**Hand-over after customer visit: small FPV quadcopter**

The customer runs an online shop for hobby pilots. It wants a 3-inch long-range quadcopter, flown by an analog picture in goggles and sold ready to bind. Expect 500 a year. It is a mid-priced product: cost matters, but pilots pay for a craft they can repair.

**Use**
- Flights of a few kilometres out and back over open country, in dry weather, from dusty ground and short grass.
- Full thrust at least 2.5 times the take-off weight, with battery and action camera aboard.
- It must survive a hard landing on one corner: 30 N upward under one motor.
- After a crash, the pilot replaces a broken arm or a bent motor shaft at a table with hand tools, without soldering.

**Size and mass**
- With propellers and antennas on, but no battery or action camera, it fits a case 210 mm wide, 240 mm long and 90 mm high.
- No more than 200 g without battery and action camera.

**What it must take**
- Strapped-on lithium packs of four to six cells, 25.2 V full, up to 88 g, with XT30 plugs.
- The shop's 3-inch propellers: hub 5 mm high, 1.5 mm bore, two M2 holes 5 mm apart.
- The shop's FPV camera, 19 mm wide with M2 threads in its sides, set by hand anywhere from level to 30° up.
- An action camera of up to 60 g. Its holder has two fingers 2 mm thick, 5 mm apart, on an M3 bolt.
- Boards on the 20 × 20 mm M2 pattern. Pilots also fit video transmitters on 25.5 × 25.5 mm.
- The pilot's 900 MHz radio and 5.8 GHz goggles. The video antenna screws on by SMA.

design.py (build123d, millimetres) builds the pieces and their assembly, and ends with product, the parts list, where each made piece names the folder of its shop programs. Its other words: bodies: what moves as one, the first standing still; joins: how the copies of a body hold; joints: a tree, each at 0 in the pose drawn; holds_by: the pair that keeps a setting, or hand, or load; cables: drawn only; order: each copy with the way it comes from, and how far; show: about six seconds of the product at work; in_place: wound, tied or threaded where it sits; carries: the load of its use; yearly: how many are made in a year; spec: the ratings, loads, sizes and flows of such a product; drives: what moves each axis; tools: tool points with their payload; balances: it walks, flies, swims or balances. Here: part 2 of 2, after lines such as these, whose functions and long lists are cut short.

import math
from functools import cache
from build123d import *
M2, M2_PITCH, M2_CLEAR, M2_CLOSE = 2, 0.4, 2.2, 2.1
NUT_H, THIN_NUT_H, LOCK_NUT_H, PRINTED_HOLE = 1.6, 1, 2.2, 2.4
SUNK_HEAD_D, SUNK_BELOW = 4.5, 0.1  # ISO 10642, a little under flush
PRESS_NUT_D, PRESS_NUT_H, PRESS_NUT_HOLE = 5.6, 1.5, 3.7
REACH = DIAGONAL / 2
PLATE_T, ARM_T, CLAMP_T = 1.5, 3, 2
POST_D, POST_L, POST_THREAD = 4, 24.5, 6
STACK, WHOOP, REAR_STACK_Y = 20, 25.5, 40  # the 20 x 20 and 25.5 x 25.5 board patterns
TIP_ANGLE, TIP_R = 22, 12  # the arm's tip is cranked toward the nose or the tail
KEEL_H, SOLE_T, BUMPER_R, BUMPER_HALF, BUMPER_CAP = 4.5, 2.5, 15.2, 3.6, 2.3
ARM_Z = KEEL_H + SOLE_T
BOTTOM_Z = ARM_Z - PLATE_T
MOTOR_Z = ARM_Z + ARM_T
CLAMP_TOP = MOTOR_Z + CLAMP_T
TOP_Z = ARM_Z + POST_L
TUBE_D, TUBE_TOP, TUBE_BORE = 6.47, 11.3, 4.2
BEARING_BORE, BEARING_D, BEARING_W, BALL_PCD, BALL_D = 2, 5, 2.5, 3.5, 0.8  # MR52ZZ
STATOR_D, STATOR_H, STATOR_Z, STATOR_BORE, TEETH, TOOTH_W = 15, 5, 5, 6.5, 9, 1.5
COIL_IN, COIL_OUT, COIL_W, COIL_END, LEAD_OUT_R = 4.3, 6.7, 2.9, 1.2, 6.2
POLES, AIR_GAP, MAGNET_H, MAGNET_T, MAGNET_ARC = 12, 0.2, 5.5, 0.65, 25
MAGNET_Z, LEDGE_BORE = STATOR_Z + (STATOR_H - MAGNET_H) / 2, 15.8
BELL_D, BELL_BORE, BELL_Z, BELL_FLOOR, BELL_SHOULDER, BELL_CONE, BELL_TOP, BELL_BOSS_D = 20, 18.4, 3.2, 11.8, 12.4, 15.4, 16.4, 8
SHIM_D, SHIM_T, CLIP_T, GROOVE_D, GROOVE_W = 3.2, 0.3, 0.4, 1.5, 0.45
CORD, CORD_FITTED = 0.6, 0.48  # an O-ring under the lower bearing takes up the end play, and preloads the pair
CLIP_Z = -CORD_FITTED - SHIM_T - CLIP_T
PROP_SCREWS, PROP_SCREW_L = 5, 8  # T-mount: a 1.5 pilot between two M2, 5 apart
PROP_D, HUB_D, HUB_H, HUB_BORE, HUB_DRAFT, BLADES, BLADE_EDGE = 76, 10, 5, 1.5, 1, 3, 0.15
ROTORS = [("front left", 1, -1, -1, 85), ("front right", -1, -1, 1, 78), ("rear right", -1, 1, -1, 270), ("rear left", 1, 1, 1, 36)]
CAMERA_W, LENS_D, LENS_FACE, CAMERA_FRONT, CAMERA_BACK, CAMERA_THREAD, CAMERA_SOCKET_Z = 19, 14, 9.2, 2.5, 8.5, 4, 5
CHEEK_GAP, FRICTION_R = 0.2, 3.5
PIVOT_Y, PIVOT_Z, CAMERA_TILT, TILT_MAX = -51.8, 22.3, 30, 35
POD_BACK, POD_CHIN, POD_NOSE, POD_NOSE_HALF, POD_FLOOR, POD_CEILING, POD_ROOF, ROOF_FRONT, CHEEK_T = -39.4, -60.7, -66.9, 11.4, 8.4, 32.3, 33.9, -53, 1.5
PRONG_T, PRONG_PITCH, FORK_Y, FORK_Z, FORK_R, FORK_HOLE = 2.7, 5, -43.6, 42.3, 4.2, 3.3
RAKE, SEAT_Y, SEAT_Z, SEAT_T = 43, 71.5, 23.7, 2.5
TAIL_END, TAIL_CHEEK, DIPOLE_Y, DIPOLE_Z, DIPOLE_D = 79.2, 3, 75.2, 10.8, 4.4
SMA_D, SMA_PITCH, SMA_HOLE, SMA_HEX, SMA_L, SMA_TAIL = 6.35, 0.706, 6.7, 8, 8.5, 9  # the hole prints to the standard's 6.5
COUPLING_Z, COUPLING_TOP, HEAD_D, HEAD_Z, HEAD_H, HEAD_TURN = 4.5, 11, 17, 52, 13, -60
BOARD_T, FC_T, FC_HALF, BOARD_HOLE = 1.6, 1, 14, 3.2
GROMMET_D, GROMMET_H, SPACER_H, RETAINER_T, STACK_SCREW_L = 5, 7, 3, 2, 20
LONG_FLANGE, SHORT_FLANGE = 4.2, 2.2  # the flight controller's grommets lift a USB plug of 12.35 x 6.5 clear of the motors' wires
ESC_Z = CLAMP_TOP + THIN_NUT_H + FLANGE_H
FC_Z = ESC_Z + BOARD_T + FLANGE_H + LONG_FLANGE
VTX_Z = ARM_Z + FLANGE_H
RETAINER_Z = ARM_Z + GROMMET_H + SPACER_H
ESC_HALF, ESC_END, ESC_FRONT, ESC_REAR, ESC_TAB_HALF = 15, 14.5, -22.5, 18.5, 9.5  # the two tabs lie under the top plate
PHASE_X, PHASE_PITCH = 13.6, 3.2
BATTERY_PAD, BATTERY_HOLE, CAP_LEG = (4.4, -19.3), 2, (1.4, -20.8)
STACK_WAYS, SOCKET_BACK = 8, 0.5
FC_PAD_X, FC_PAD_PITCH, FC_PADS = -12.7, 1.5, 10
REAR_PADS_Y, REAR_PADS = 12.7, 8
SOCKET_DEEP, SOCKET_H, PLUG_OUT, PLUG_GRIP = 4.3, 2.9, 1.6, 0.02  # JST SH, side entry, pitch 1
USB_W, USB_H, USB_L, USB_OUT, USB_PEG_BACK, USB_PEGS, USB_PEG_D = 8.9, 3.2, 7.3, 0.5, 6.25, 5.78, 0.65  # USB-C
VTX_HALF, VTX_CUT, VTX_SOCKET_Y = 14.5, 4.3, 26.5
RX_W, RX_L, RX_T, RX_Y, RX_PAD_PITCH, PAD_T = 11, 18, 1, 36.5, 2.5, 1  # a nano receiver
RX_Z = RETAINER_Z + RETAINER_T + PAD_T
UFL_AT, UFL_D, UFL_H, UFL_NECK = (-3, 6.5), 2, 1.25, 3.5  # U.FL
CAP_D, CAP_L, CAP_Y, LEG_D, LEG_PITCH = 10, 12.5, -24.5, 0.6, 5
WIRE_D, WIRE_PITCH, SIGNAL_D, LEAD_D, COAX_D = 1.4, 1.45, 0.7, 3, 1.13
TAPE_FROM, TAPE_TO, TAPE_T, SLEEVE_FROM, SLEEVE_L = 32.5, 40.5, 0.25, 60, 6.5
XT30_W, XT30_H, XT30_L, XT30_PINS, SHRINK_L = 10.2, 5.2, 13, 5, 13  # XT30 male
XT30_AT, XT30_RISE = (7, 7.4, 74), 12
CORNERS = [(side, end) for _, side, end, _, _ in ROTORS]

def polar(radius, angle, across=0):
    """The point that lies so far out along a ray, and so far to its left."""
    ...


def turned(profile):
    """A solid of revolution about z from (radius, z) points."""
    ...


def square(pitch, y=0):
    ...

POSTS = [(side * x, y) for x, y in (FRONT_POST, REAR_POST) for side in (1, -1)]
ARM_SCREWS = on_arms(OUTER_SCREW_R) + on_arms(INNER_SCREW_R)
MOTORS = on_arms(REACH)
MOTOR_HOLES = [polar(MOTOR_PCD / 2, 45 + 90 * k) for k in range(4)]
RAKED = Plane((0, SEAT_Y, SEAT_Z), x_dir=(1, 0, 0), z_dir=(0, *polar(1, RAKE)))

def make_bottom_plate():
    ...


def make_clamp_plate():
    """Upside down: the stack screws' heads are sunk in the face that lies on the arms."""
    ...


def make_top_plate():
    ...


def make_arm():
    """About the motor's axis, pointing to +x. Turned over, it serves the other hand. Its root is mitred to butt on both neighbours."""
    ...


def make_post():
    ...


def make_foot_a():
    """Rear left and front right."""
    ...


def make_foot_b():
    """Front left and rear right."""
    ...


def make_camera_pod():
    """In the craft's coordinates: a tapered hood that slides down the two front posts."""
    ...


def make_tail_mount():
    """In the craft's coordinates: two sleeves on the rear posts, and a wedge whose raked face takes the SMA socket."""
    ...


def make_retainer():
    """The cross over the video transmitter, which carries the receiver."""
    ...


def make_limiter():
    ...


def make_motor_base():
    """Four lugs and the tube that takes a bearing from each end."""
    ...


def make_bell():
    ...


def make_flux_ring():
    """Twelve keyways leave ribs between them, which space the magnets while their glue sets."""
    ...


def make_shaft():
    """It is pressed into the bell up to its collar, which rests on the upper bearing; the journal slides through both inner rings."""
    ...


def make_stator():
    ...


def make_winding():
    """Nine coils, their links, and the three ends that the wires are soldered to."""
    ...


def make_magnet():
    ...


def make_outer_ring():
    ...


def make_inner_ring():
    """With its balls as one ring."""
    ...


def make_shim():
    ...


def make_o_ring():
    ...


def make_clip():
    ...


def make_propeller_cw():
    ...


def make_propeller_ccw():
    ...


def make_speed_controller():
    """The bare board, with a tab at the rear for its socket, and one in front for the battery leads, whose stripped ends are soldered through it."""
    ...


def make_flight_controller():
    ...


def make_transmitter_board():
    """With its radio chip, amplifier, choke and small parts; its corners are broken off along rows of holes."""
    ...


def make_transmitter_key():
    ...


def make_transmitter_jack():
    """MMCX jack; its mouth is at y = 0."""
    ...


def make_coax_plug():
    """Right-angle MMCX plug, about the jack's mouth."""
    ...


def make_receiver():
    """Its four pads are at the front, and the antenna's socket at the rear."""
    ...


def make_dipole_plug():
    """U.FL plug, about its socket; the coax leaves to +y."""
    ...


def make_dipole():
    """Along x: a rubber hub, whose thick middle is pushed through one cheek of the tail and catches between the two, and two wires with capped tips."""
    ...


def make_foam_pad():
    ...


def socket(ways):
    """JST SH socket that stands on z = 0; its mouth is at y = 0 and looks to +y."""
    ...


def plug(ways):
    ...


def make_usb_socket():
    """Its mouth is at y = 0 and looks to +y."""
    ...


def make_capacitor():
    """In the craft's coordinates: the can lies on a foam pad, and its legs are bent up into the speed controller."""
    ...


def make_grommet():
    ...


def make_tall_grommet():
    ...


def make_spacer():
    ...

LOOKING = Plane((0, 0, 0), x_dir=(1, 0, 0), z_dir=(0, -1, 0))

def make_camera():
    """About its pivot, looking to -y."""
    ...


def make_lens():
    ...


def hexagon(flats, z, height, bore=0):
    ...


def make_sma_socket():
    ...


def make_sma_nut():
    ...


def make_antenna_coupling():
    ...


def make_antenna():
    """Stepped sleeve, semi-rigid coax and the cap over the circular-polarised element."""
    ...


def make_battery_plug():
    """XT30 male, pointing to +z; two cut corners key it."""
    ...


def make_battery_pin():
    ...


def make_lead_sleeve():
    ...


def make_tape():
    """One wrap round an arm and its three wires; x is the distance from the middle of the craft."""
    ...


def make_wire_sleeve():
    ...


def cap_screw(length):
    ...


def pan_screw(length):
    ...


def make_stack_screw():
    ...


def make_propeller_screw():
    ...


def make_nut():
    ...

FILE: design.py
def make_lock_nut():
    with BuildPart() as nut:
        add(hexagon(4, 0, NUT_H, M2))
        add(turned([(M2 / 2, NUT_H), (1.9, NUT_H), (1.6, LOCK_NUT_H), (M2 / 2, LOCK_NUT_H)]))
    return nut.part


def make_press_nut():
    shank = PRESS_NUT_HOLE / 2 + 0.02
    return turned([(1, -1.5), (shank - 0.2, -1.5), (shank, -1.3), (shank, 0), (PRESS_NUT_D / 2, 0), (PRESS_NUT_D / 2, PRESS_NUT_H - 0.3), (PRESS_NUT_D / 2 - 0.3, PRESS_NUT_H), (1.3, PRESS_NUT_H), (1, PRESS_NUT_H - 0.3)])


# ================================================================ Places
OVER = Rot(180, 0, 0)
ARMS = [Rot(0, 0, math.degrees(math.atan2(y, x))) for x, y in MOTORS]
PADS = [way * Pos(REACH, 0, 0) for way in ARMS]
STATORS = [pad * Pos(0, 0, MOTOR_Z) for pad in PADS]
BELLS = [Pos(x, y, MOTOR_Z) * Rot(0, 0, rotor[4]) for (x, y), rotor in zip(MOTORS, ROTORS)]
CAMERA = Pos(0, PIVOT_Y, PIVOT_Z) * Rot(-CAMERA_TILT, 0, 0)
ANTENNA = RAKED.location
XT30 = Plane(XT30_AT, x_dir=(1, 0, 0), z_dir=(0, *polar(1, XT30_RISE))).location
VTX_TOP = Pos(0, REAR_STACK_Y, VTX_Z + BOARD_T)
JACK = VTX_TOP * Pos(0, VTX_HALF, 0)
HANGING = Rot(0, 180, 0)
STACK_SOCKETS = [Pos(0, ESC_REAR - SOCKET_BACK, ESC_Z + BOARD_T), Pos(0, FC_HALF - SOCKET_BACK, FC_Z) * HANGING]
CAMERA_SOCKETS = [Pos(0, SOCKET_BACK - FC_HALF, FC_Z) * Rot(0, 0, 180) * HANGING, CAMERA * Pos(0, CAMERA_BACK, CAMERA_SOCKET_Z)]
VTX_SOCKET = Pos(0, VTX_SOCKET_Y, VTX_Z + BOARD_T) * Rot(0, 0, 180)
RECEIVER = Pos(0, RX_Y, RX_Z)
UFL = RECEIVER * Pos(*UFL_AT, RX_T)
USB = Pos(FC_HALF + USB_OUT, 0, FC_Z) * Rot(0, 0, -90) * HANGING

if __name__ == "__main__":
    arm, post, foot_a, foot_b = make_arm(), make_post(), make_foot_a(), make_foot_b()
    base, bell, flux_ring, shaft, stator, winding, magnet = make_motor_base(), make_bell(), make_flux_ring(), make_shaft(), make_stator(), make_winding(), make_magnet()
    outer_ring, inner_ring, o_ring, shim, clip = make_outer_ring(), make_inner_ring(), make_o_ring(), make_shim(), make_clip()
    prop_cw, prop_ccw, prop_screw, tape, wire_sleeve = make_propeller_cw(), make_propeller_ccw(), make_propeller_screw(), make_tape(), make_wire_sleeve()
    stack_screw, nut, lock_nut, press_nut, limiter = make_stack_screw(), make_nut(), make_lock_nut(), make_press_nut(), make_limiter()
    short_grommet, tall_grommet, spacer, foam = make_grommet(), make_tall_grommet(), make_spacer(), make_foam_pad()
    assembly = Compound(children=[
        Pos(0, 0, BOTTOM_Z) * make_bottom_plate(),  # Bottom plate-1
        Pos(0, 0, CLAMP_TOP) * OVER * make_clamp_plate(),  # Clamp plate-1
        Pos(0, 0, TOP_Z) * make_top_plate(),  # Top plate-1
        *[pad * (Pos(0, 0, ARM_Z) if side * end > 0 else Pos(0, 0, MOTOR_Z) * OVER) * arm for pad, (side, end) in zip(PADS, CORNERS)],  # Arm
        *[Pos(x, y, ARM_Z) * post for x, y in POSTS],  # Post
        *[Pos(x, y, CLAMP_TOP) * press_nut for x, y in ARM_SCREWS],  # Press nut
        *[Pos(x, y, BOTTOM_Z) * OVER * cap_screw(8) for x, y in ARM_SCREWS],  # Arm screw
        *[Pos(x, y, MOTOR_Z + SUNK_BELOW) * OVER * stack_screw for x, y in square(STACK)],  # Stack screw
        *[Pos(x, y, BOTTOM_Z) * OVER * cap_screw(16) for x, y in square(STACK, REAR_STACK_Y)],  # Rear stack screw
        *[Pos(x, y, 0) * place * pan_screw(6) for place in (Pos(0, 0, BOTTOM_Z) * OVER, Pos(0, 0, TOP_Z + PLATE_T)) for x, y in POSTS],  # Post screw
        *[Pos(x, y, CLAMP_TOP) * nut for x, y in square(STACK)],  # Nut
        *[Pos(x, y, z) * lock_nut for middle, z in ((0, FC_Z + FC_T + SHORT_FLANGE), (REAR_STACK_Y, RETAINER_Z + RETAINER_T)) for x, y in square(STACK, middle)],  # Lock nut
        *[Pos(x, y, z) * short_grommet for middle, z in ((0, ESC_Z), (REAR_STACK_Y, VTX_Z)) for x, y in square(STACK, middle)],  # Grommet
        *[Pos(x, y, FC_Z) * tall_grommet for x, y in square(STACK)],  # Tall grommet
        *[Pos(x, y, RETAINER_Z - SPACER_H) * spacer for x, y in square(STACK, REAR_STACK_Y)],  # Spacer
        Pos(0, REAR_STACK_Y, RETAINER_Z) * make_retainer(),  # Retainer-1
        Pos(0, 0, 0) * make_camera_pod(),  # Camera pod-1
        Pos(0, 0, 0) * make_tail_mount(),  # Tail mount-1
        *[pad * foot_a for pad in PADS[1::2]],  # Foot A
        *[pad * foot_b for pad in PADS[::2]],  # Foot B
        *[pad * Pos(x, y, KEEL_H) * limiter for pad in PADS for x, y in MOTOR_HOLES],  # Limiter
        *[pad * Pos(x, y, KEEL_H) * OVER * cap_screw(8) for pad in PADS for x, y in MOTOR_HOLES],  # Motor screw
        *[place * base for place in STATORS],  # Motor base
        *[place * Pos(0, 0, STATOR_Z) * stator for place in STATORS],  # Stator
        *[place * Pos(0, 0, STATOR_Z) * winding for place in STATORS],  # Winding
        *[place * Pos(0, 0, z) * outer_ring for place in STATORS for z in (0, TUBE_TOP - BEARING_W)],  # Bearing outer ring
        *[place * Pos(0, 0, z) * inner_ring for place in BELLS for z in (0, TUBE_TOP - BEARING_W)],  # Bearing inner ring
        *[place * bell for place in BELLS],  # Bell
        *[place * Pos(0, 0, BELL_Z) * flux_ring for place in BELLS],  # Flux ring
        *[place * Pos(0, 0, MAGNET_Z) * Rot(0, 0, 360 * k / POLES) * magnet for place in BELLS for k in range(POLES)],  # Magnet
        *[place * shaft for place in BELLS],  # Shaft
        *[place * Pos(0, 0, -CORD_FITTED / 2) * o_ring for place in BELLS],  # O-ring
        *[place * Pos(0, 0, CLIP_Z + CLIP_T) * shim for place in BELLS],  # Shim
        *[place * Pos(0, 0, CLIP_Z) * clip for place in BELLS],  # Clip
        *[place * Pos(0, 0, BELL_TOP) * prop_cw for place in BELLS[::2]],  # Propeller CW
        *[place * Pos(0, 0, BELL_TOP) * prop_ccw for place in BELLS[1::2]],  # Propeller CCW
        *[place * Pos(side * PROP_SCREWS / 2, 0, BELL_TOP + HUB_H) * prop_screw for place in BELLS for side in (1, -1)],  # Propeller screw
        *[way * Pos(0, 0, ARM_Z) * tape for way in ARMS],  # Tape
        *[way * Pos(SLEEVE_FROM, 0, MOTOR_Z) * wire_sleeve for way in ARMS],  # Wire sleeve
        Pos(0, 0, ESC_Z) * make_speed_controller(),  # Speed controller-1
        Pos(0, 0, FC_Z) * make_flight_controller(),  # Flight controller-1
        USB * make_usb_socket(),  # USB socket-1
        *[place * socket(STACK_WAYS) for place in STACK_SOCKETS],  # Stack socket
        *[place * plug(STACK_WAYS) for place in STACK_SOCKETS],  # Stack plug
        *[place * socket(3) for place in CAMERA_SOCKETS],  # Camera socket
        *[place * plug(3) for place in CAMERA_SOCKETS],  # Camera plug
        Pos(0, 0, 0) * make_capacitor(),  # Capacitor-1
        *[place * foam for place in (Pos(0, CAP_Y - 4.5, ARM_Z), Pos(0, REAR_STACK_Y, RX_Z - PAD_T))],  # Foam pad
        RECEIVER * make_receiver(),  # Receiver-1
        UFL * make_dipole_plug(),  # Dipole plug-1
        Pos(0, DIPOLE_Y, DIPOLE_Z) * make_dipole(),  # Dipole-1
        Pos(0, REAR_STACK_Y, VTX_Z) * make_transmitter_board(),  # Transmitter board-1
        VTX_TOP * Pos(-12, 3.3, 0) * make_transmitter_key(),  # Transmitter key-1
        JACK * make_transmitter_jack(),  # Transmitter jack-1
        VTX_SOCKET * socket(6),  # Transmitter socket-1
        VTX_SOCKET * plug(6),  # Transmitter plug-1
        JACK * make_coax_plug(),  # Coax plug-1
        ANTENNA * make_sma_socket(),  # SMA socket-1
        ANTENNA * make_sma_nut(),  # SMA nut-1
        ANTENNA * make_antenna_coupling(),  # Antenna coupling-1
        ANTENNA * Rot(0, 0, HEAD_TURN) * make_antenna(),  # Antenna-1
        CAMERA * make_camera(),  # Camera-1
        CAMERA * LOOKING.offset(LENS_FACE - 1.2).location * make_lens(),  # Lens-1
        *[CAMERA * Rot(0, side * 90, 0) * Pos(0, 0, CAMERA_W / 2 + CHEEK_GAP + CHEEK_T) * pan_screw(5) for side in (1, -1)],  # Camera screw
        XT30 * make_battery_plug(),  # Battery plug-1
        *[XT30 * Pos(side * XT30_PINS / 2, 0, 0) * make_battery_pin() for side in (1, -1)],  # Battery pin
        *[XT30 * Pos(side * XT30_PINS / 2, 0, 0) * make_lead_sleeve() for side in (1, -1)],  # Lead sleeve
    ])

# ================================================================ Product
def copies(name, *numbers):
    return [f"{name}-{n}" for n in numbers]


def run(name, first, count):
    return copies(name, *range(first, first + count))


def thread(start, end, male=False, d=M2, pitch=M2_PITCH):
    return {"male": male, "d": d, "pitch": pitch, "from": list(start), "to": list(end)}


def made(folder, material, finish, **more):
    return {"folder": folder, "material": material, "finish": finish, **more}


def bought(name, material, finish, grams, **more):
    return {"bought": name, "material": material, "finish": finish, "grams": grams, **more}


def put(names, way=(0, 0, 1), travel=45):
    return {"put": [names] if isinstance(names, str) else names, "from": list(way), "travel": travel}


def heading(place, way):
    return tuple((place * Pos(*way)).position - place.position)


def via(point, way, place=Pos(), body="frame"):
    """A point of a cable and its direction there."""
    return [body, [round(v, 2) for v in (place * Pos(*point)).position], [round(v, 3) for v in Vector(heading(place, way)).normalized()]]


def cable(d, colour, *through):
    return {"d": d, "finish": f"{colour} plastic", "through": list(through)}


def pin(place, ways, k, out=1, body="frame"):
    """Where the wire of way k leaves (out = 1) or enters (-1) a plug."""
    return via((k - (ways - 1) / 2, PLUG_OUT, SOCKET_H / 2), (0, out, 0), place, body)


def on_rear_pad(k, out):
    return via(((k - (REAR_PADS - 1) / 2) * FC_PAD_PITCH, REAR_PADS_Y, FC_Z + FC_T + SIGNAL_D / 2), (0, out, 0.1 * out))


def motor_wire(way, side, end, k):
    """Phase k, counted from the side of the craft, from the winding along the arm to its pad."""
    across, z, pad_y = (k - 1) * WIRE_PITCH * side * end, MOTOR_Z + WIRE_D / 2, (k + 0.5) * PHASE_PITCH
    return cable(WIRE_D, "black",
                 via((REACH - LEAD_OUT_R - 0.25, across, z + 0.3), (-1, 0, 0), way), via((SLEEVE_FROM, across, z + 0.3), (-1, 0, 0), way),
                 via((TAPE_TO + 1, across, z + 0.1), (-1, 0, 0), way), via((TAPE_FROM, across, z + 0.1), (-1, 0, 0), way),
                 via((27.3, across - 0.7 * side * end, z + 2.85), (-1, -0.3 * side * end, 0.85), way),
                 via((side * PHASE_X, end * pad_y, ESC_Z + BOARD_T + WIRE_D / 2), (-side, -0.8 * end, -0.1)))


def battery_lead(side, colour, *bends):
    return cable(LEAD_D, colour, via((side * BATTERY_PAD[0], BATTERY_PAD[1], ESC_Z + BOARD_T + LEAD_D / 2), (0, -1, 0)), *[via(*bend) for bend in bends],
                 via((side * XT30_PINS / 2, 0, -SHRINK_L), (0, 0, 1), XT30), via((side * XT30_PINS / 2, 0, -2), (0, 0, 1), XT30))


def camera_wire(k, colour):
    """Over 60 long, so that the pod lifts off its posts with both plugs in; the slack is folded under the top plate."""
    x, low, high = k - 1, FC_Z - SOCKET_H / 2, TOP_Z - SIGNAL_D / 2
    middle, bend = (low + high) / 2, (high - low) / 4
    return cable(SIGNAL_D, colour, pin(CAMERA_SOCKETS[0], 3, k), via((x, -18, low), AHEAD), via((x, -18 - bend, low + bend), UP), via((x, -18, middle), AFT),
                 via((x, -8, middle), AFT), via((x, bend - 8, middle + bend), UP), via((x, -8, high), AHEAD), via((x, -20, high), AHEAD),
                 via((x + 0.9, -27, 26), (0.1, -0.5, -1)), via((x + 1, -34, 20.6), AHEAD), pin(CAMERA_SOCKETS[1], 3, k, -1, "camera"))


def motor_steps(n):
    """Motor n, built on the bench upside down. Its bell is balanced to G6.3 with epoxy putty inside the rim before it goes in."""
    lower, upper = 2 * n - 1, 2 * n
    return [{"group": f"bell {n}", "steps": [{"put": [f"Bell-{n}"]}, put(f"Flux ring-{n}", DOWN, 12), put(run("Magnet", POLES * (n - 1) + 1, POLES), DOWN, 12), put(f"Shaft-{n}", DOWN, 22)]},
            {"group": f"motor {n}", "steps": [{"put": [f"Motor base-{n}"]}, put([f"Bearing outer ring-{lower}", f"Bearing inner ring-{lower}"], DOWN, 6),
                                              put([f"Bearing outer ring-{upper}", f"Bearing inner ring-{upper}"], UP, 6), put([f"Stator-{n}", f"Winding-{n}"], UP, 14),
                                              put(f"@bell {n}", UP, 16), put(f"O-ring-{n}", DOWN, 4), put(f"Shim-{n}", DOWN, 4), put(f"Clip-{n}", heading(BELLS[n - 1], (-1, 0, 0)), 10)]}]


def foot_steps(n):
    """Foot n takes its sleeves and hooks over the arm's tip."""
    return [{"group": f"foot {n}", "steps": [{"put": [FEET[n - 1]]}, put(run("Limiter", 4 * n - 3, 4), DOWN, 8)]},
            put(f"@foot {n}", heading(PADS[n - 1], (*polar(1, TIP_ANGLE * math.prod(CORNERS[n - 1])), 0)), 25)]


UP, DOWN, AFT, AHEAD = (0, 0, 1), (0, 0, -1), (0, 1, 0), (0, -1, 0)
FOUR = (1, 2, 3, 4)
FEET = ["Foot B-1", "Foot A-1", "Foot B-2", "Foot A-2"]
PROPS = ["Propeller CW-1", "Propeller CCW-1", "Propeller CW-2", "Propeller CCW-2"]
ANODISED = "black anodised"
ORANGE, SMOKE, BLACK, WHITE = "#ff8c0a plastic", "#6c6c72 clear plastic", "black plastic", "#efe8d8 plastic"
WOUND_STATOR, BEARING = "wound stator of a brushless motor 1505 KV3450, 9 teeth, 25.2 V 12 A", "ball bearing MR52ZZ 2 x 5 x 2.5"
VTX, FPV_CAMERA = "video transmitter module 5.8 GHz 800 mW, 7 to 26 V 4 W, 20 x 20", "FPV camera 19 mm, 1200 TVL, 5 V 0.6 W, brass M2 inserts"
AERIAL, BATTERY_PLUG = "antenna 5.8 GHz RHCP lollipop, SMA", "battery plug XT30 male 30 A"
RADIO_AERIAL, PROPELLER = "T dipole antenna 900 MHz, with its coax and U.FL plug", "propeller 3016, three blades, T-mount"
SMA = dict(d=SMA_D, pitch=SMA_PITCH)
ALONG_ANTENNA, INTO_TAIL = heading(ANTENNA, UP), heading(ANTENNA, DOWN)
SIGNALS = ["red", "black", "orange", "grey", "white", "yellow", "green", "blue"]
steel_screw = lambda name: {"bought": name, "finish": "blackened steel"}
spin = lambda turns: {f"{name} rotor": sense * 360 * turns for name, _, _, sense, _ in ROTORS}

product = {
    "name": "3-inch long range FPV quadcopter",
    "yearly": 500,
    "pieces": {
        # Full thrust puts 17 MPa on an arm, and a knock of 30 N at its tip 190, of the 500 that it bears; with its motor it rings at 220 Hz
        "Bottom plate": made("bottom_plate", "aluminium 7075-T6", ANODISED),
        "Clamp plate": made("clamp_plate", "aluminium 7075-T6", ANODISED),
        "Top plate": made("top_plate", "aluminium 7075-T6", ANODISED),
        "Arm": made("arm", "aluminium 7075-T6", ANODISED),
        "Post": made("post", "aluminium 6061-T6", ANODISED, threads=[thread((0, 0, 0), (0, 0, POST_THREAD)), thread((0, 0, POST_L), (0, 0, POST_L - POST_THREAD))]),
        "Camera pod": made("camera_pod", "PA12", ORANGE),
        "Tail mount": made("tail_mount", "PA12", ORANGE),
        "Foot A": made("foot_a", "PA12", ORANGE),
        "Foot B": made("foot_b", "PA12", ORANGE),
        "Retainer": made("retainer", "PA12", "#e4d8d8 plastic"),
        "Motor base": made("motor_base", "aluminium 6061-T6", ANODISED),
        "Bell": made("bell", "aluminium 6061-T6", ANODISED),
        "Flux ring": made("flux_ring", "mild steel S235", "blackened steel"),
        "Shaft": made("shaft", "stainless steel 420", "stainless steel"),
        "Speed controller": made("speed_controller", "FR4", BLACK),
        "Flight controller": made("flight_controller", "FR4", BLACK),
        "Propeller CW": bought(f"{PROPELLER}, clockwise", "PC", SMOKE, 1.1),
        "Propeller CCW": bought(f"{PROPELLER}, anticlockwise", "PC", SMOKE, 1.1),
        "Stator": bought(WOUND_STATOR, "electrical steel M270-35A", "#2f4a3c paint", 3.2),
        "Winding": bought(WOUND_STATOR, "copper", "copper", 2.3),
        "Magnet": bought("arc magnet N52SH 5.5 x 3.5 x 0.65", "neodymium", "nickel", 0.094),
        "Bearing outer ring": bought(BEARING, "bearing steel 100Cr6", "steel", 0.12),
        "Bearing inner ring": bought(BEARING, "bearing steel 100Cr6", "steel", 0.07),
        "O-ring": {"bought": "ORING 2x0.6"},
        "Shim": bought("shim washer 2 x 3.2 x 0.3", "brass C260", "brass", 0.01),
        "Limiter": bought("spacer sleeve 2.1 x 3 x 2.5", "brass C360", "brass", 0.08),
        "Clip": {"bought": "DIN6799 1.5"},
        # Every thread shakes. The screws in the PC propellers and the ABS camera are bought with a dry nylon patch at the tip, and go in with no adhesive
        "Arm screw": steel_screw("ISO4762 M2x8 with thread lock"),
        "Motor screw": steel_screw("ISO4762 M2x8 with thread lock"),
        "Propeller screw": bought("button head socket screw M2 x 8, self-locking, with nylon patch", "alloy steel 42CrMo4", "blackened steel", 0.22, threads=[thread((0, 0, -PROP_SCREW_L), (0, 0, 0), True)]),
        "Stack screw": steel_screw("ISO10642 M2x20 with thread lock"),
        "Rear stack screw": steel_screw("ISO4762 M2x16"),
        "Post screw": steel_screw("ISO7045 M2x6 with thread lock"),
        "Camera screw": steel_screw("ISO7045 M2x5, self-locking, with nylon patch"),
        "Nut": steel_screw("ISO4035 M2"),
        "Lock nut": steel_screw("ISO10511 M2"),
        "Press nut": bought("knurled broaching nut M2", "stainless steel 303", "stainless steel", 0.3, threads=[thread((0, 0, PRESS_NUT_H), (0, 0, -1.5))]),
        "Grommet": bought("damping grommet M2 x 7", "silicone", "#e0281e plastic", 0.1),
        "Tall grommet": bought("damping grommet M2 x 7.4, for a board of 1", "silicone", "#e0281e plastic", 0.12),
        "Spacer": bought("damping ring M2 x 3", "silicone", "#e0281e plastic", 0.06),
        "Tape": bought("cloth tape 8 mm", "fabric", "#1c1c1c fabric", 0.1),
        "Wire sleeve": bought("heat-shrink sleeve 3 mm", "rubber", "black rubber", 0.03),
        "Lead sleeve": bought("heat-shrink sleeve 4 mm", "rubber", "black rubber", 0.08),
        "Foam pad": bought("double-sided foam tape 8 x 8 x 1", "foam", "dark grey foam", 0.02),
        "USB socket": bought("USB-C socket, 16 pins", "stainless steel 304", "stainless steel", 0.6),
        "Stack socket": bought("socket JST SM08B-SRSS", "PA6", WHITE, 0.18),
        "Stack plug": bought("plug JST SHR-08V-S", "PA6", WHITE, 0.1),
        "Camera socket": bought("socket JST SM03B-SRSS", "PA6", WHITE, 0.08),
        "Camera plug": bought("plug JST SHR-03V-S", "PA6", WHITE, 0.05),
        "Transmitter plug": bought("plug JST SHR-06V-S", "PA6", WHITE, 0.08),
        "Capacitor": bought("low-ESR capacitor 330 uF 35 V, 10 x 12.5", "aluminium", "#c8c8cc paint", 1.7),
        "Receiver": bought("radio receiver module ELRS 900 MHz with U.FL socket, 5 V 0.3 W", "FR4", BLACK, 0.6),
        "Dipole": bought(RADIO_AERIAL, "rubber", "black rubber", 2.5),
        "Dipole plug": bought(RADIO_AERIAL, "brass C260", "gold", 0.05),
        "Transmitter board": bought(VTX, "FR4", "#26262a plastic", 4.6),
        "Transmitter key": bought(VTX, "PA6", "white plastic", 0.1),

        "Transmitter jack": bought(VTX, "brass C360", "gold", 0.4),
        "Transmitter socket": bought(VTX, "PA6", WHITE, 0.12),
        "Coax plug": bought("coax plug MMCX, right angle", "brass C360", "gold", 0.7),
        "SMA socket": bought("coax socket SMA, bulkhead", "brass C360", "gold", 2.6, threads=[thread((0, 0, SMA_L), (0, 0, -SEAT_T), True, **SMA)]),
        "SMA nut": bought("nut 1/4-36 for SMA, with thread lock", "brass C360", "gold", 0.35, threads=[thread((0, 0, 0), (0, 0, 1.8), **SMA)]),
        "Antenna coupling": bought(AERIAL, "brass C360", "gold", 2, threads=[thread((0, 0, COUPLING_Z), (0, 0, SMA_L), **SMA)]),
        "Antenna": bought(AERIAL, "ABS", BLACK, 5.5),
        "Camera": bought(FPV_CAMERA, "ABS", BLACK, 6.5, threads=[thread((side * CAMERA_W / 2, 0, 0), (side * (CAMERA_W / 2 - CAMERA_THREAD), 0, 0)) for side in (1, -1)]),
        "Lens": bought(FPV_CAMERA, "glass", "#34303f plastic", 0.5),  # coated glass over a dark barrel
        "Battery plug": bought(BATTERY_PLUG, "PA6", "#ffc83c plastic", 0.5),
        "Battery pin": bought(BATTERY_PLUG, "brass C360", "gold", 0.3),
    },
    "bodies": {
        "frame": ["Bottom plate-1"],
        **{f"{name} rotor": [f"Bell-{n}", f"Flux ring-{n}", f"Shaft-{n}", f"O-ring-{n}", f"Shim-{n}", f"Clip-{n}", PROPS[n - 1], *run("Magnet", POLES * (n - 1) + 1, POLES),
                             *[copy for piece in ("Bearing inner ring", "Propeller screw") for copy in run(piece, 2 * n - 1, 2)]] for n, (name, *_) in enumerate(ROTORS, 1)},
        "camera": ["Camera-1", "Lens-1", "Camera screw-1", "Camera screw-2", "Camera socket-2", "Camera plug-2"],
    },
    "joins": [
        *[[nut_copy, "Clamp plate-1", "press"] for nut_copy in run("Press nut", 1, 8)],  # its knurl, 4.2 across, cuts into the plate
        *[join for n in FOUR for join in (
            *[[sleeve, FEET[n - 1], "press"] for sleeve in run("Limiter", 4 * n - 3, 4)],
            ["Camera pod-1" if n < 3 else "Tail mount-1", f"Post-{n}", "press"],
            [f"Stator-{n}", f"Motor base-{n}", "glue"],
            # Ring, shaft and outer rings are pressed in with retaining compound, which holds at the loose end of their tolerances
            [f"Flux ring-{n}", f"Bell-{n}", "press"], [f"Shaft-{n}", f"Bell-{n}", "press"],
            *[[ring_copy, f"Motor base-{n}", "press"] for ring_copy in run("Bearing outer ring", 2 * n - 1, 2)],
            *[[magnet_copy, f"Flux ring-{n}", "glue"] for magnet_copy in run("Magnet", POLES * (n - 1) + 1, POLES)],
            [f"Tape-{n}", f"Arm-{n}", "glue"])],
        ["Stack socket-1", "Speed controller-1", "solder"], ["Capacitor-1", "Speed controller-1", "solder"],
        *[[part, "Flight controller-1", "solder"] for part in ("Stack socket-2", "Camera socket-1", "USB socket-1")],
        ["Camera socket-2", "Camera-1", "solder"],
        *[[f"{kind} plug-{n}", f"{kind} socket-{n}", "press"] for kind, n in (("Stack", 1), ("Stack", 2), ("Camera", 1), ("Camera", 2), ("Transmitter", 1))],
        ["Coax plug-1", "Transmitter jack-1", "press"], ["Dipole plug-1", "Receiver-1", "press"],  # MMCX and U.FL plugs snap in by a ring
        ["Dipole-1", "Tail mount-1", "snap"],
        ["Foam pad-1", "Bottom plate-1", "glue"], ["Capacitor-1", "Foam pad-1", "glue"], ["Foam pad-2", "Retainer-1", "glue"], ["Receiver-1", "Foam pad-2", "glue"],
        *[[f"Lead sleeve-{n}", f"Battery pin-{n}", "press"] for n in (1, 2)],  # shrunk on by heat
    ],
    "joints": [
        *[{"name": f"{name} rotor", "type": "hinge", "on": "frame", "moves": f"{name} rotor", "at": [x, y, MOTOR_Z + STATOR_Z], "axis": [0, 0, 1]} for (name, *_), (x, y) in zip(ROTORS, MOTORS)],
        {"name": "camera tilt", "type": "hinge", "on": "frame", "moves": "camera", "at": [0, PIVOT_Y, PIVOT_Z], "axis": [-1, 0, 0],
         "range": [-CAMERA_TILT, TILT_MAX - CAMERA_TILT], "holds_by": ["Camera screw-1", "Camera pod-1"]},
    ],
    # KV3450 is 2.8 mN m an ampere: 7 A rated, 12 A peak. At 7 A a propeller turns 36,000 rpm and lifts about 2.6 N, so the four lift
    # 4 times the craft with its pack. One motor may burst to 40,000 rpm at 8.4 A and 13.3 V: the flight controller scales the throttle
    # to that by the pack's voltage, and cuts it back when the shunt reads over 28 A. A channel whose rotor is blocked finds no back EMF, and shuts off.
    "drives": [{"joint": f"{name} rotor", "by": [f"Stator-{n}", f"Magnet-{POLES * n}"], "rated": 0.02, "peak": 0.033, "speed": 240000} for n, (name, *_) in enumerate(ROTORS, 1)],
    "tools": [{"on": "Camera pod-1", "at": [0, FORK_Y, FORK_Z], "payload_kg": 0.06}],
    # The pack of 88 g, which the pilot straps on, and the action camera, both at 5.4 g
    "carries": [{"on": ["Top plate-1"], "newtons": 4.7}, {"on": ["Camera pod-1"], "newtons": 3.2}],
    "balances": True,
    # Rails: battery, 4S to 6S (25.2 V full), 28 A through the XT30 and two 16 AWG leads to the speed controller's surge clamp, capacitor and shunt,
    #   with no switch or fuse, as is usual on such craft; the pack is charged off the craft;
    #   9 V 1 A and 3.3 V 0.1 A on the speed controller, for its gate drivers, its four controllers and the video transmitter;
    #   5 V 2 A and 3.3 V 0.6 A on the flight controller. The 8-way stack harness brings it battery, ground, 9 V and the shunt's reading.
    # Each motor: one of the speed controller's four three-phase bridges, of 40 V MOSFETs that lose 0.8 W at 7 A, by three 24 AWG wires;
    #   its position is read from the back EMF. The throttles come through the stack harness; disarming at the radio cuts all four.
    # Gyro and accelerometer: on the flight controller. Camera: 5 V 0.12 A and video to the overlay chip, 3 ways.
    # Video transmitter: 9 V 0.45 A, video and control, 4 wires, and coax to its antenna. Receiver: 5 V 0.06 A and a serial port, 4 wires, and coax to the dipole.
    # The wires' insulation is silicone
    "cables": [
        *[motor_wire(way, side, end, k) for way, (side, end) in zip(ARMS, CORNERS) for k in range(3)],
        battery_lead(1, "red", ((4.4, -35, 32), (0, -0.15, 1)), ((4.6, -36.6, 44), (0.05, 0, 1)), ((6.8, -28.6, 60.5), (0.12, 0.7, 0.7))),
        battery_lead(-1, "black", ((-3.6, -29, 21.6), (0.15, -1, 0.75)), ((-1.8, -35, 32), (0.12, -0.15, 1)), ((-0.4, -36.3, 44), (0.1, 0.05, 1)), ((2, -28.1, 59.7), (0.14, 0.7, 0.7))),
        *[cable(SIGNAL_D, colour, pin(STACK_SOCKETS[0], STACK_WAYS, STACK_WAYS - 1 - k), via(((STACK_WAYS - 1) / 2 - k, 21.8, 20.9), UP), via(((STACK_WAYS - 1) / 2 - k, 19.6, 23.1), AHEAD),
                pin(STACK_SOCKETS[1], STACK_WAYS, k, -1)) for k, colour in enumerate(SIGNALS)],
        *[camera_wire(k, colour) for k, colour in enumerate(("red", "black", "yellow"))],
        *[cable(SIGNAL_D, colour, pin(VTX_SOCKET, 6, 3 - k), via((k - 0.2, 22.6, 15.2), (0.2, 0, 1)), via((k + 3.6, 23.2, 22.4), (0.1, 0, 1)), via((k + 3.4, 20, 25.8), (-0.2, -1, 0)), on_rear_pad(4 + k, -1))
          for k, colour in enumerate(("red", "black", "white", "yellow"))],
        *[cable(SIGNAL_D, colour, on_rear_pad(k, 1), via((1.3 * k - 4.5, 20, 25.6), (0.1, 1, -0.3)), via(((k - 1.5) * RX_PAD_PITCH, 1 - RX_L / 2, RX_T + SIGNAL_D / 2), AFT, RECEIVER))
          for k, colour in enumerate(("red", "black", "green", "blue"))],
        cable(COAX_D, "black", via((0, UFL_NECK, UFL_H + COAX_D / 2), AFT, UFL), via((-3.8, 55, 18), (0, 0.8, -1)), via((-2, 63, 13.6), (0.2, 1, -0.1)),
              via((0, DIPOLE_Y - DIPOLE_D / 2, DIPOLE_Z), AFT)),
        cable(COAX_D, "black", via((0, 1.8, 6), UP, JACK), via((-2.2, 56.2, 24.3), UP), via((3.4, 56, 29.8), (1, 0, 0)), via((9.6, 55.3, 22.7), (-0.1, -0.1, -1)),
              via((4.5, 56.5, 14.1), (-0.7, 0.6, -0.4)), via((0, 0, -SMA_TAIL), UP, ANTENNA)),
    ],
    "order": [
        {"put": ["Bottom plate-1"]}, *[put(arm_copy) for arm_copy in copies("Arm", *FOUR)],
        {"group": "clamp", "steps": [{"put": ["Clamp plate-1"]}, put(run("Press nut", 1, 8), UP, 5), put(copies("Stack screw", *FOUR), DOWN, 25), put(copies("Nut", *FOUR), UP, 20)]},
        put("@clamp"), put(run("Arm screw", 1, 8), DOWN),
        put(copies("Post", *FOUR)), put(copies("Post screw", *FOUR), DOWN),
        *[step for n in FOUR for step in (*motor_steps(n), *foot_steps(n),
                                          put(f"@motor {n}"), put(run("Motor screw", 4 * n - 3, 4), DOWN), put(f"Wire sleeve-{n}"))],  # the sleeve comes with the motor's wires
        put("Foam pad-1"),
        {"group": "speed controller", "steps": [{"put": ["Speed controller-1"]}, put("Stack socket-1", UP, 5), put("Capacitor-1", DOWN, 12), put(run("Grommet", 1, 4), UP, 8)]},
        put("@speed controller"),
        {"group": "flight controller", "steps": [{"put": ["Flight controller-1"]}, put(["Stack socket-2", "Camera socket-1", "USB socket-1"], DOWN, 5), put(copies("Tall grommet", *FOUR), DOWN, 8),
                                                 put("Camera plug-1", AHEAD, 5)]},
        put("@flight controller"), put(run("Lock nut", 1, 4)), put(copies("Stack plug", 1, 2), AFT, 5),
        {"group": "transmitter", "steps": [{"put": [f"Transmitter {part}-1" for part in ("board", "key", "jack", "socket")]}, put(run("Grommet", 5, 4), UP, 8),
                                           put("Transmitter plug-1", AHEAD, 5), put("Coax plug-1", AFT, 5)]},
        put("@transmitter"), put(copies("Rear stack screw", *FOUR), DOWN), put(copies("Spacer", *FOUR)), put("Retainer-1"), put(run("Lock nut", 5, 4)),
        put("Foam pad-2", UP, 15), put("Receiver-1", UP, 15),
        {"group": "nose", "steps": [{"put": ["Camera pod-1"]},
                                    {"group": "camera", "steps": [{"put": ["Camera-1", "Lens-1"]}, put("Camera socket-2", heading(CAMERA, AFT), 6)]},
                                    put("@camera", AHEAD, 35), put("Camera screw-1", (1, 0, 0), 12), put("Camera screw-2", (-1, 0, 0), 12),
                                    put("Camera plug-2", heading(CAMERA, AFT), 5)]},
        put("@nose", UP, 26),
        {"group": "tail", "steps": [{"put": ["Tail mount-1"]}, put("SMA socket-1", INTO_TAIL, 30), put("SMA nut-1", ALONG_ANTENNA, 15), put("Dipole-1", (-1, 0, 0), 90)]},
        put("@tail", UP, 26), put("Dipole plug-1", UP, 10), put("Top plate-1", UP, 20), put(run("Post screw", 5, 4), UP, 12),
        {"group": "battery plug", "steps": [{"put": ["Battery plug-1", "Battery pin-1", "Battery pin-2"]}, put(copies("Lead sleeve", 1, 2), heading(XT30, DOWN), 8)]}, put("@battery plug"),
        {"put": copies("Tape", *FOUR), "in_place": "wound"},
        put(["Antenna coupling-1", "Antenna-1"], ALONG_ANTENNA, 15), put(PROPS, UP, 15), put(run("Propeller screw", 1, 8), UP, 12),
    ],
    "show": [
        {"move": {"camera tilt": -CAMERA_TILT}, "seconds": 0.8}, {"move": {"camera tilt": 0}, "seconds": 0.8},
        {"move": spin(1), "seconds": 1.4}, {"move": spin(10), "seconds": 3, "steady": True},
    ],
    "spec": {"grams": 165, "volts": 25.2, "loads": [{"on": "Arm-1", "newtons": 30, "way": list(UP), "at": [*MOTORS[0], ARM_Z]}]},
}
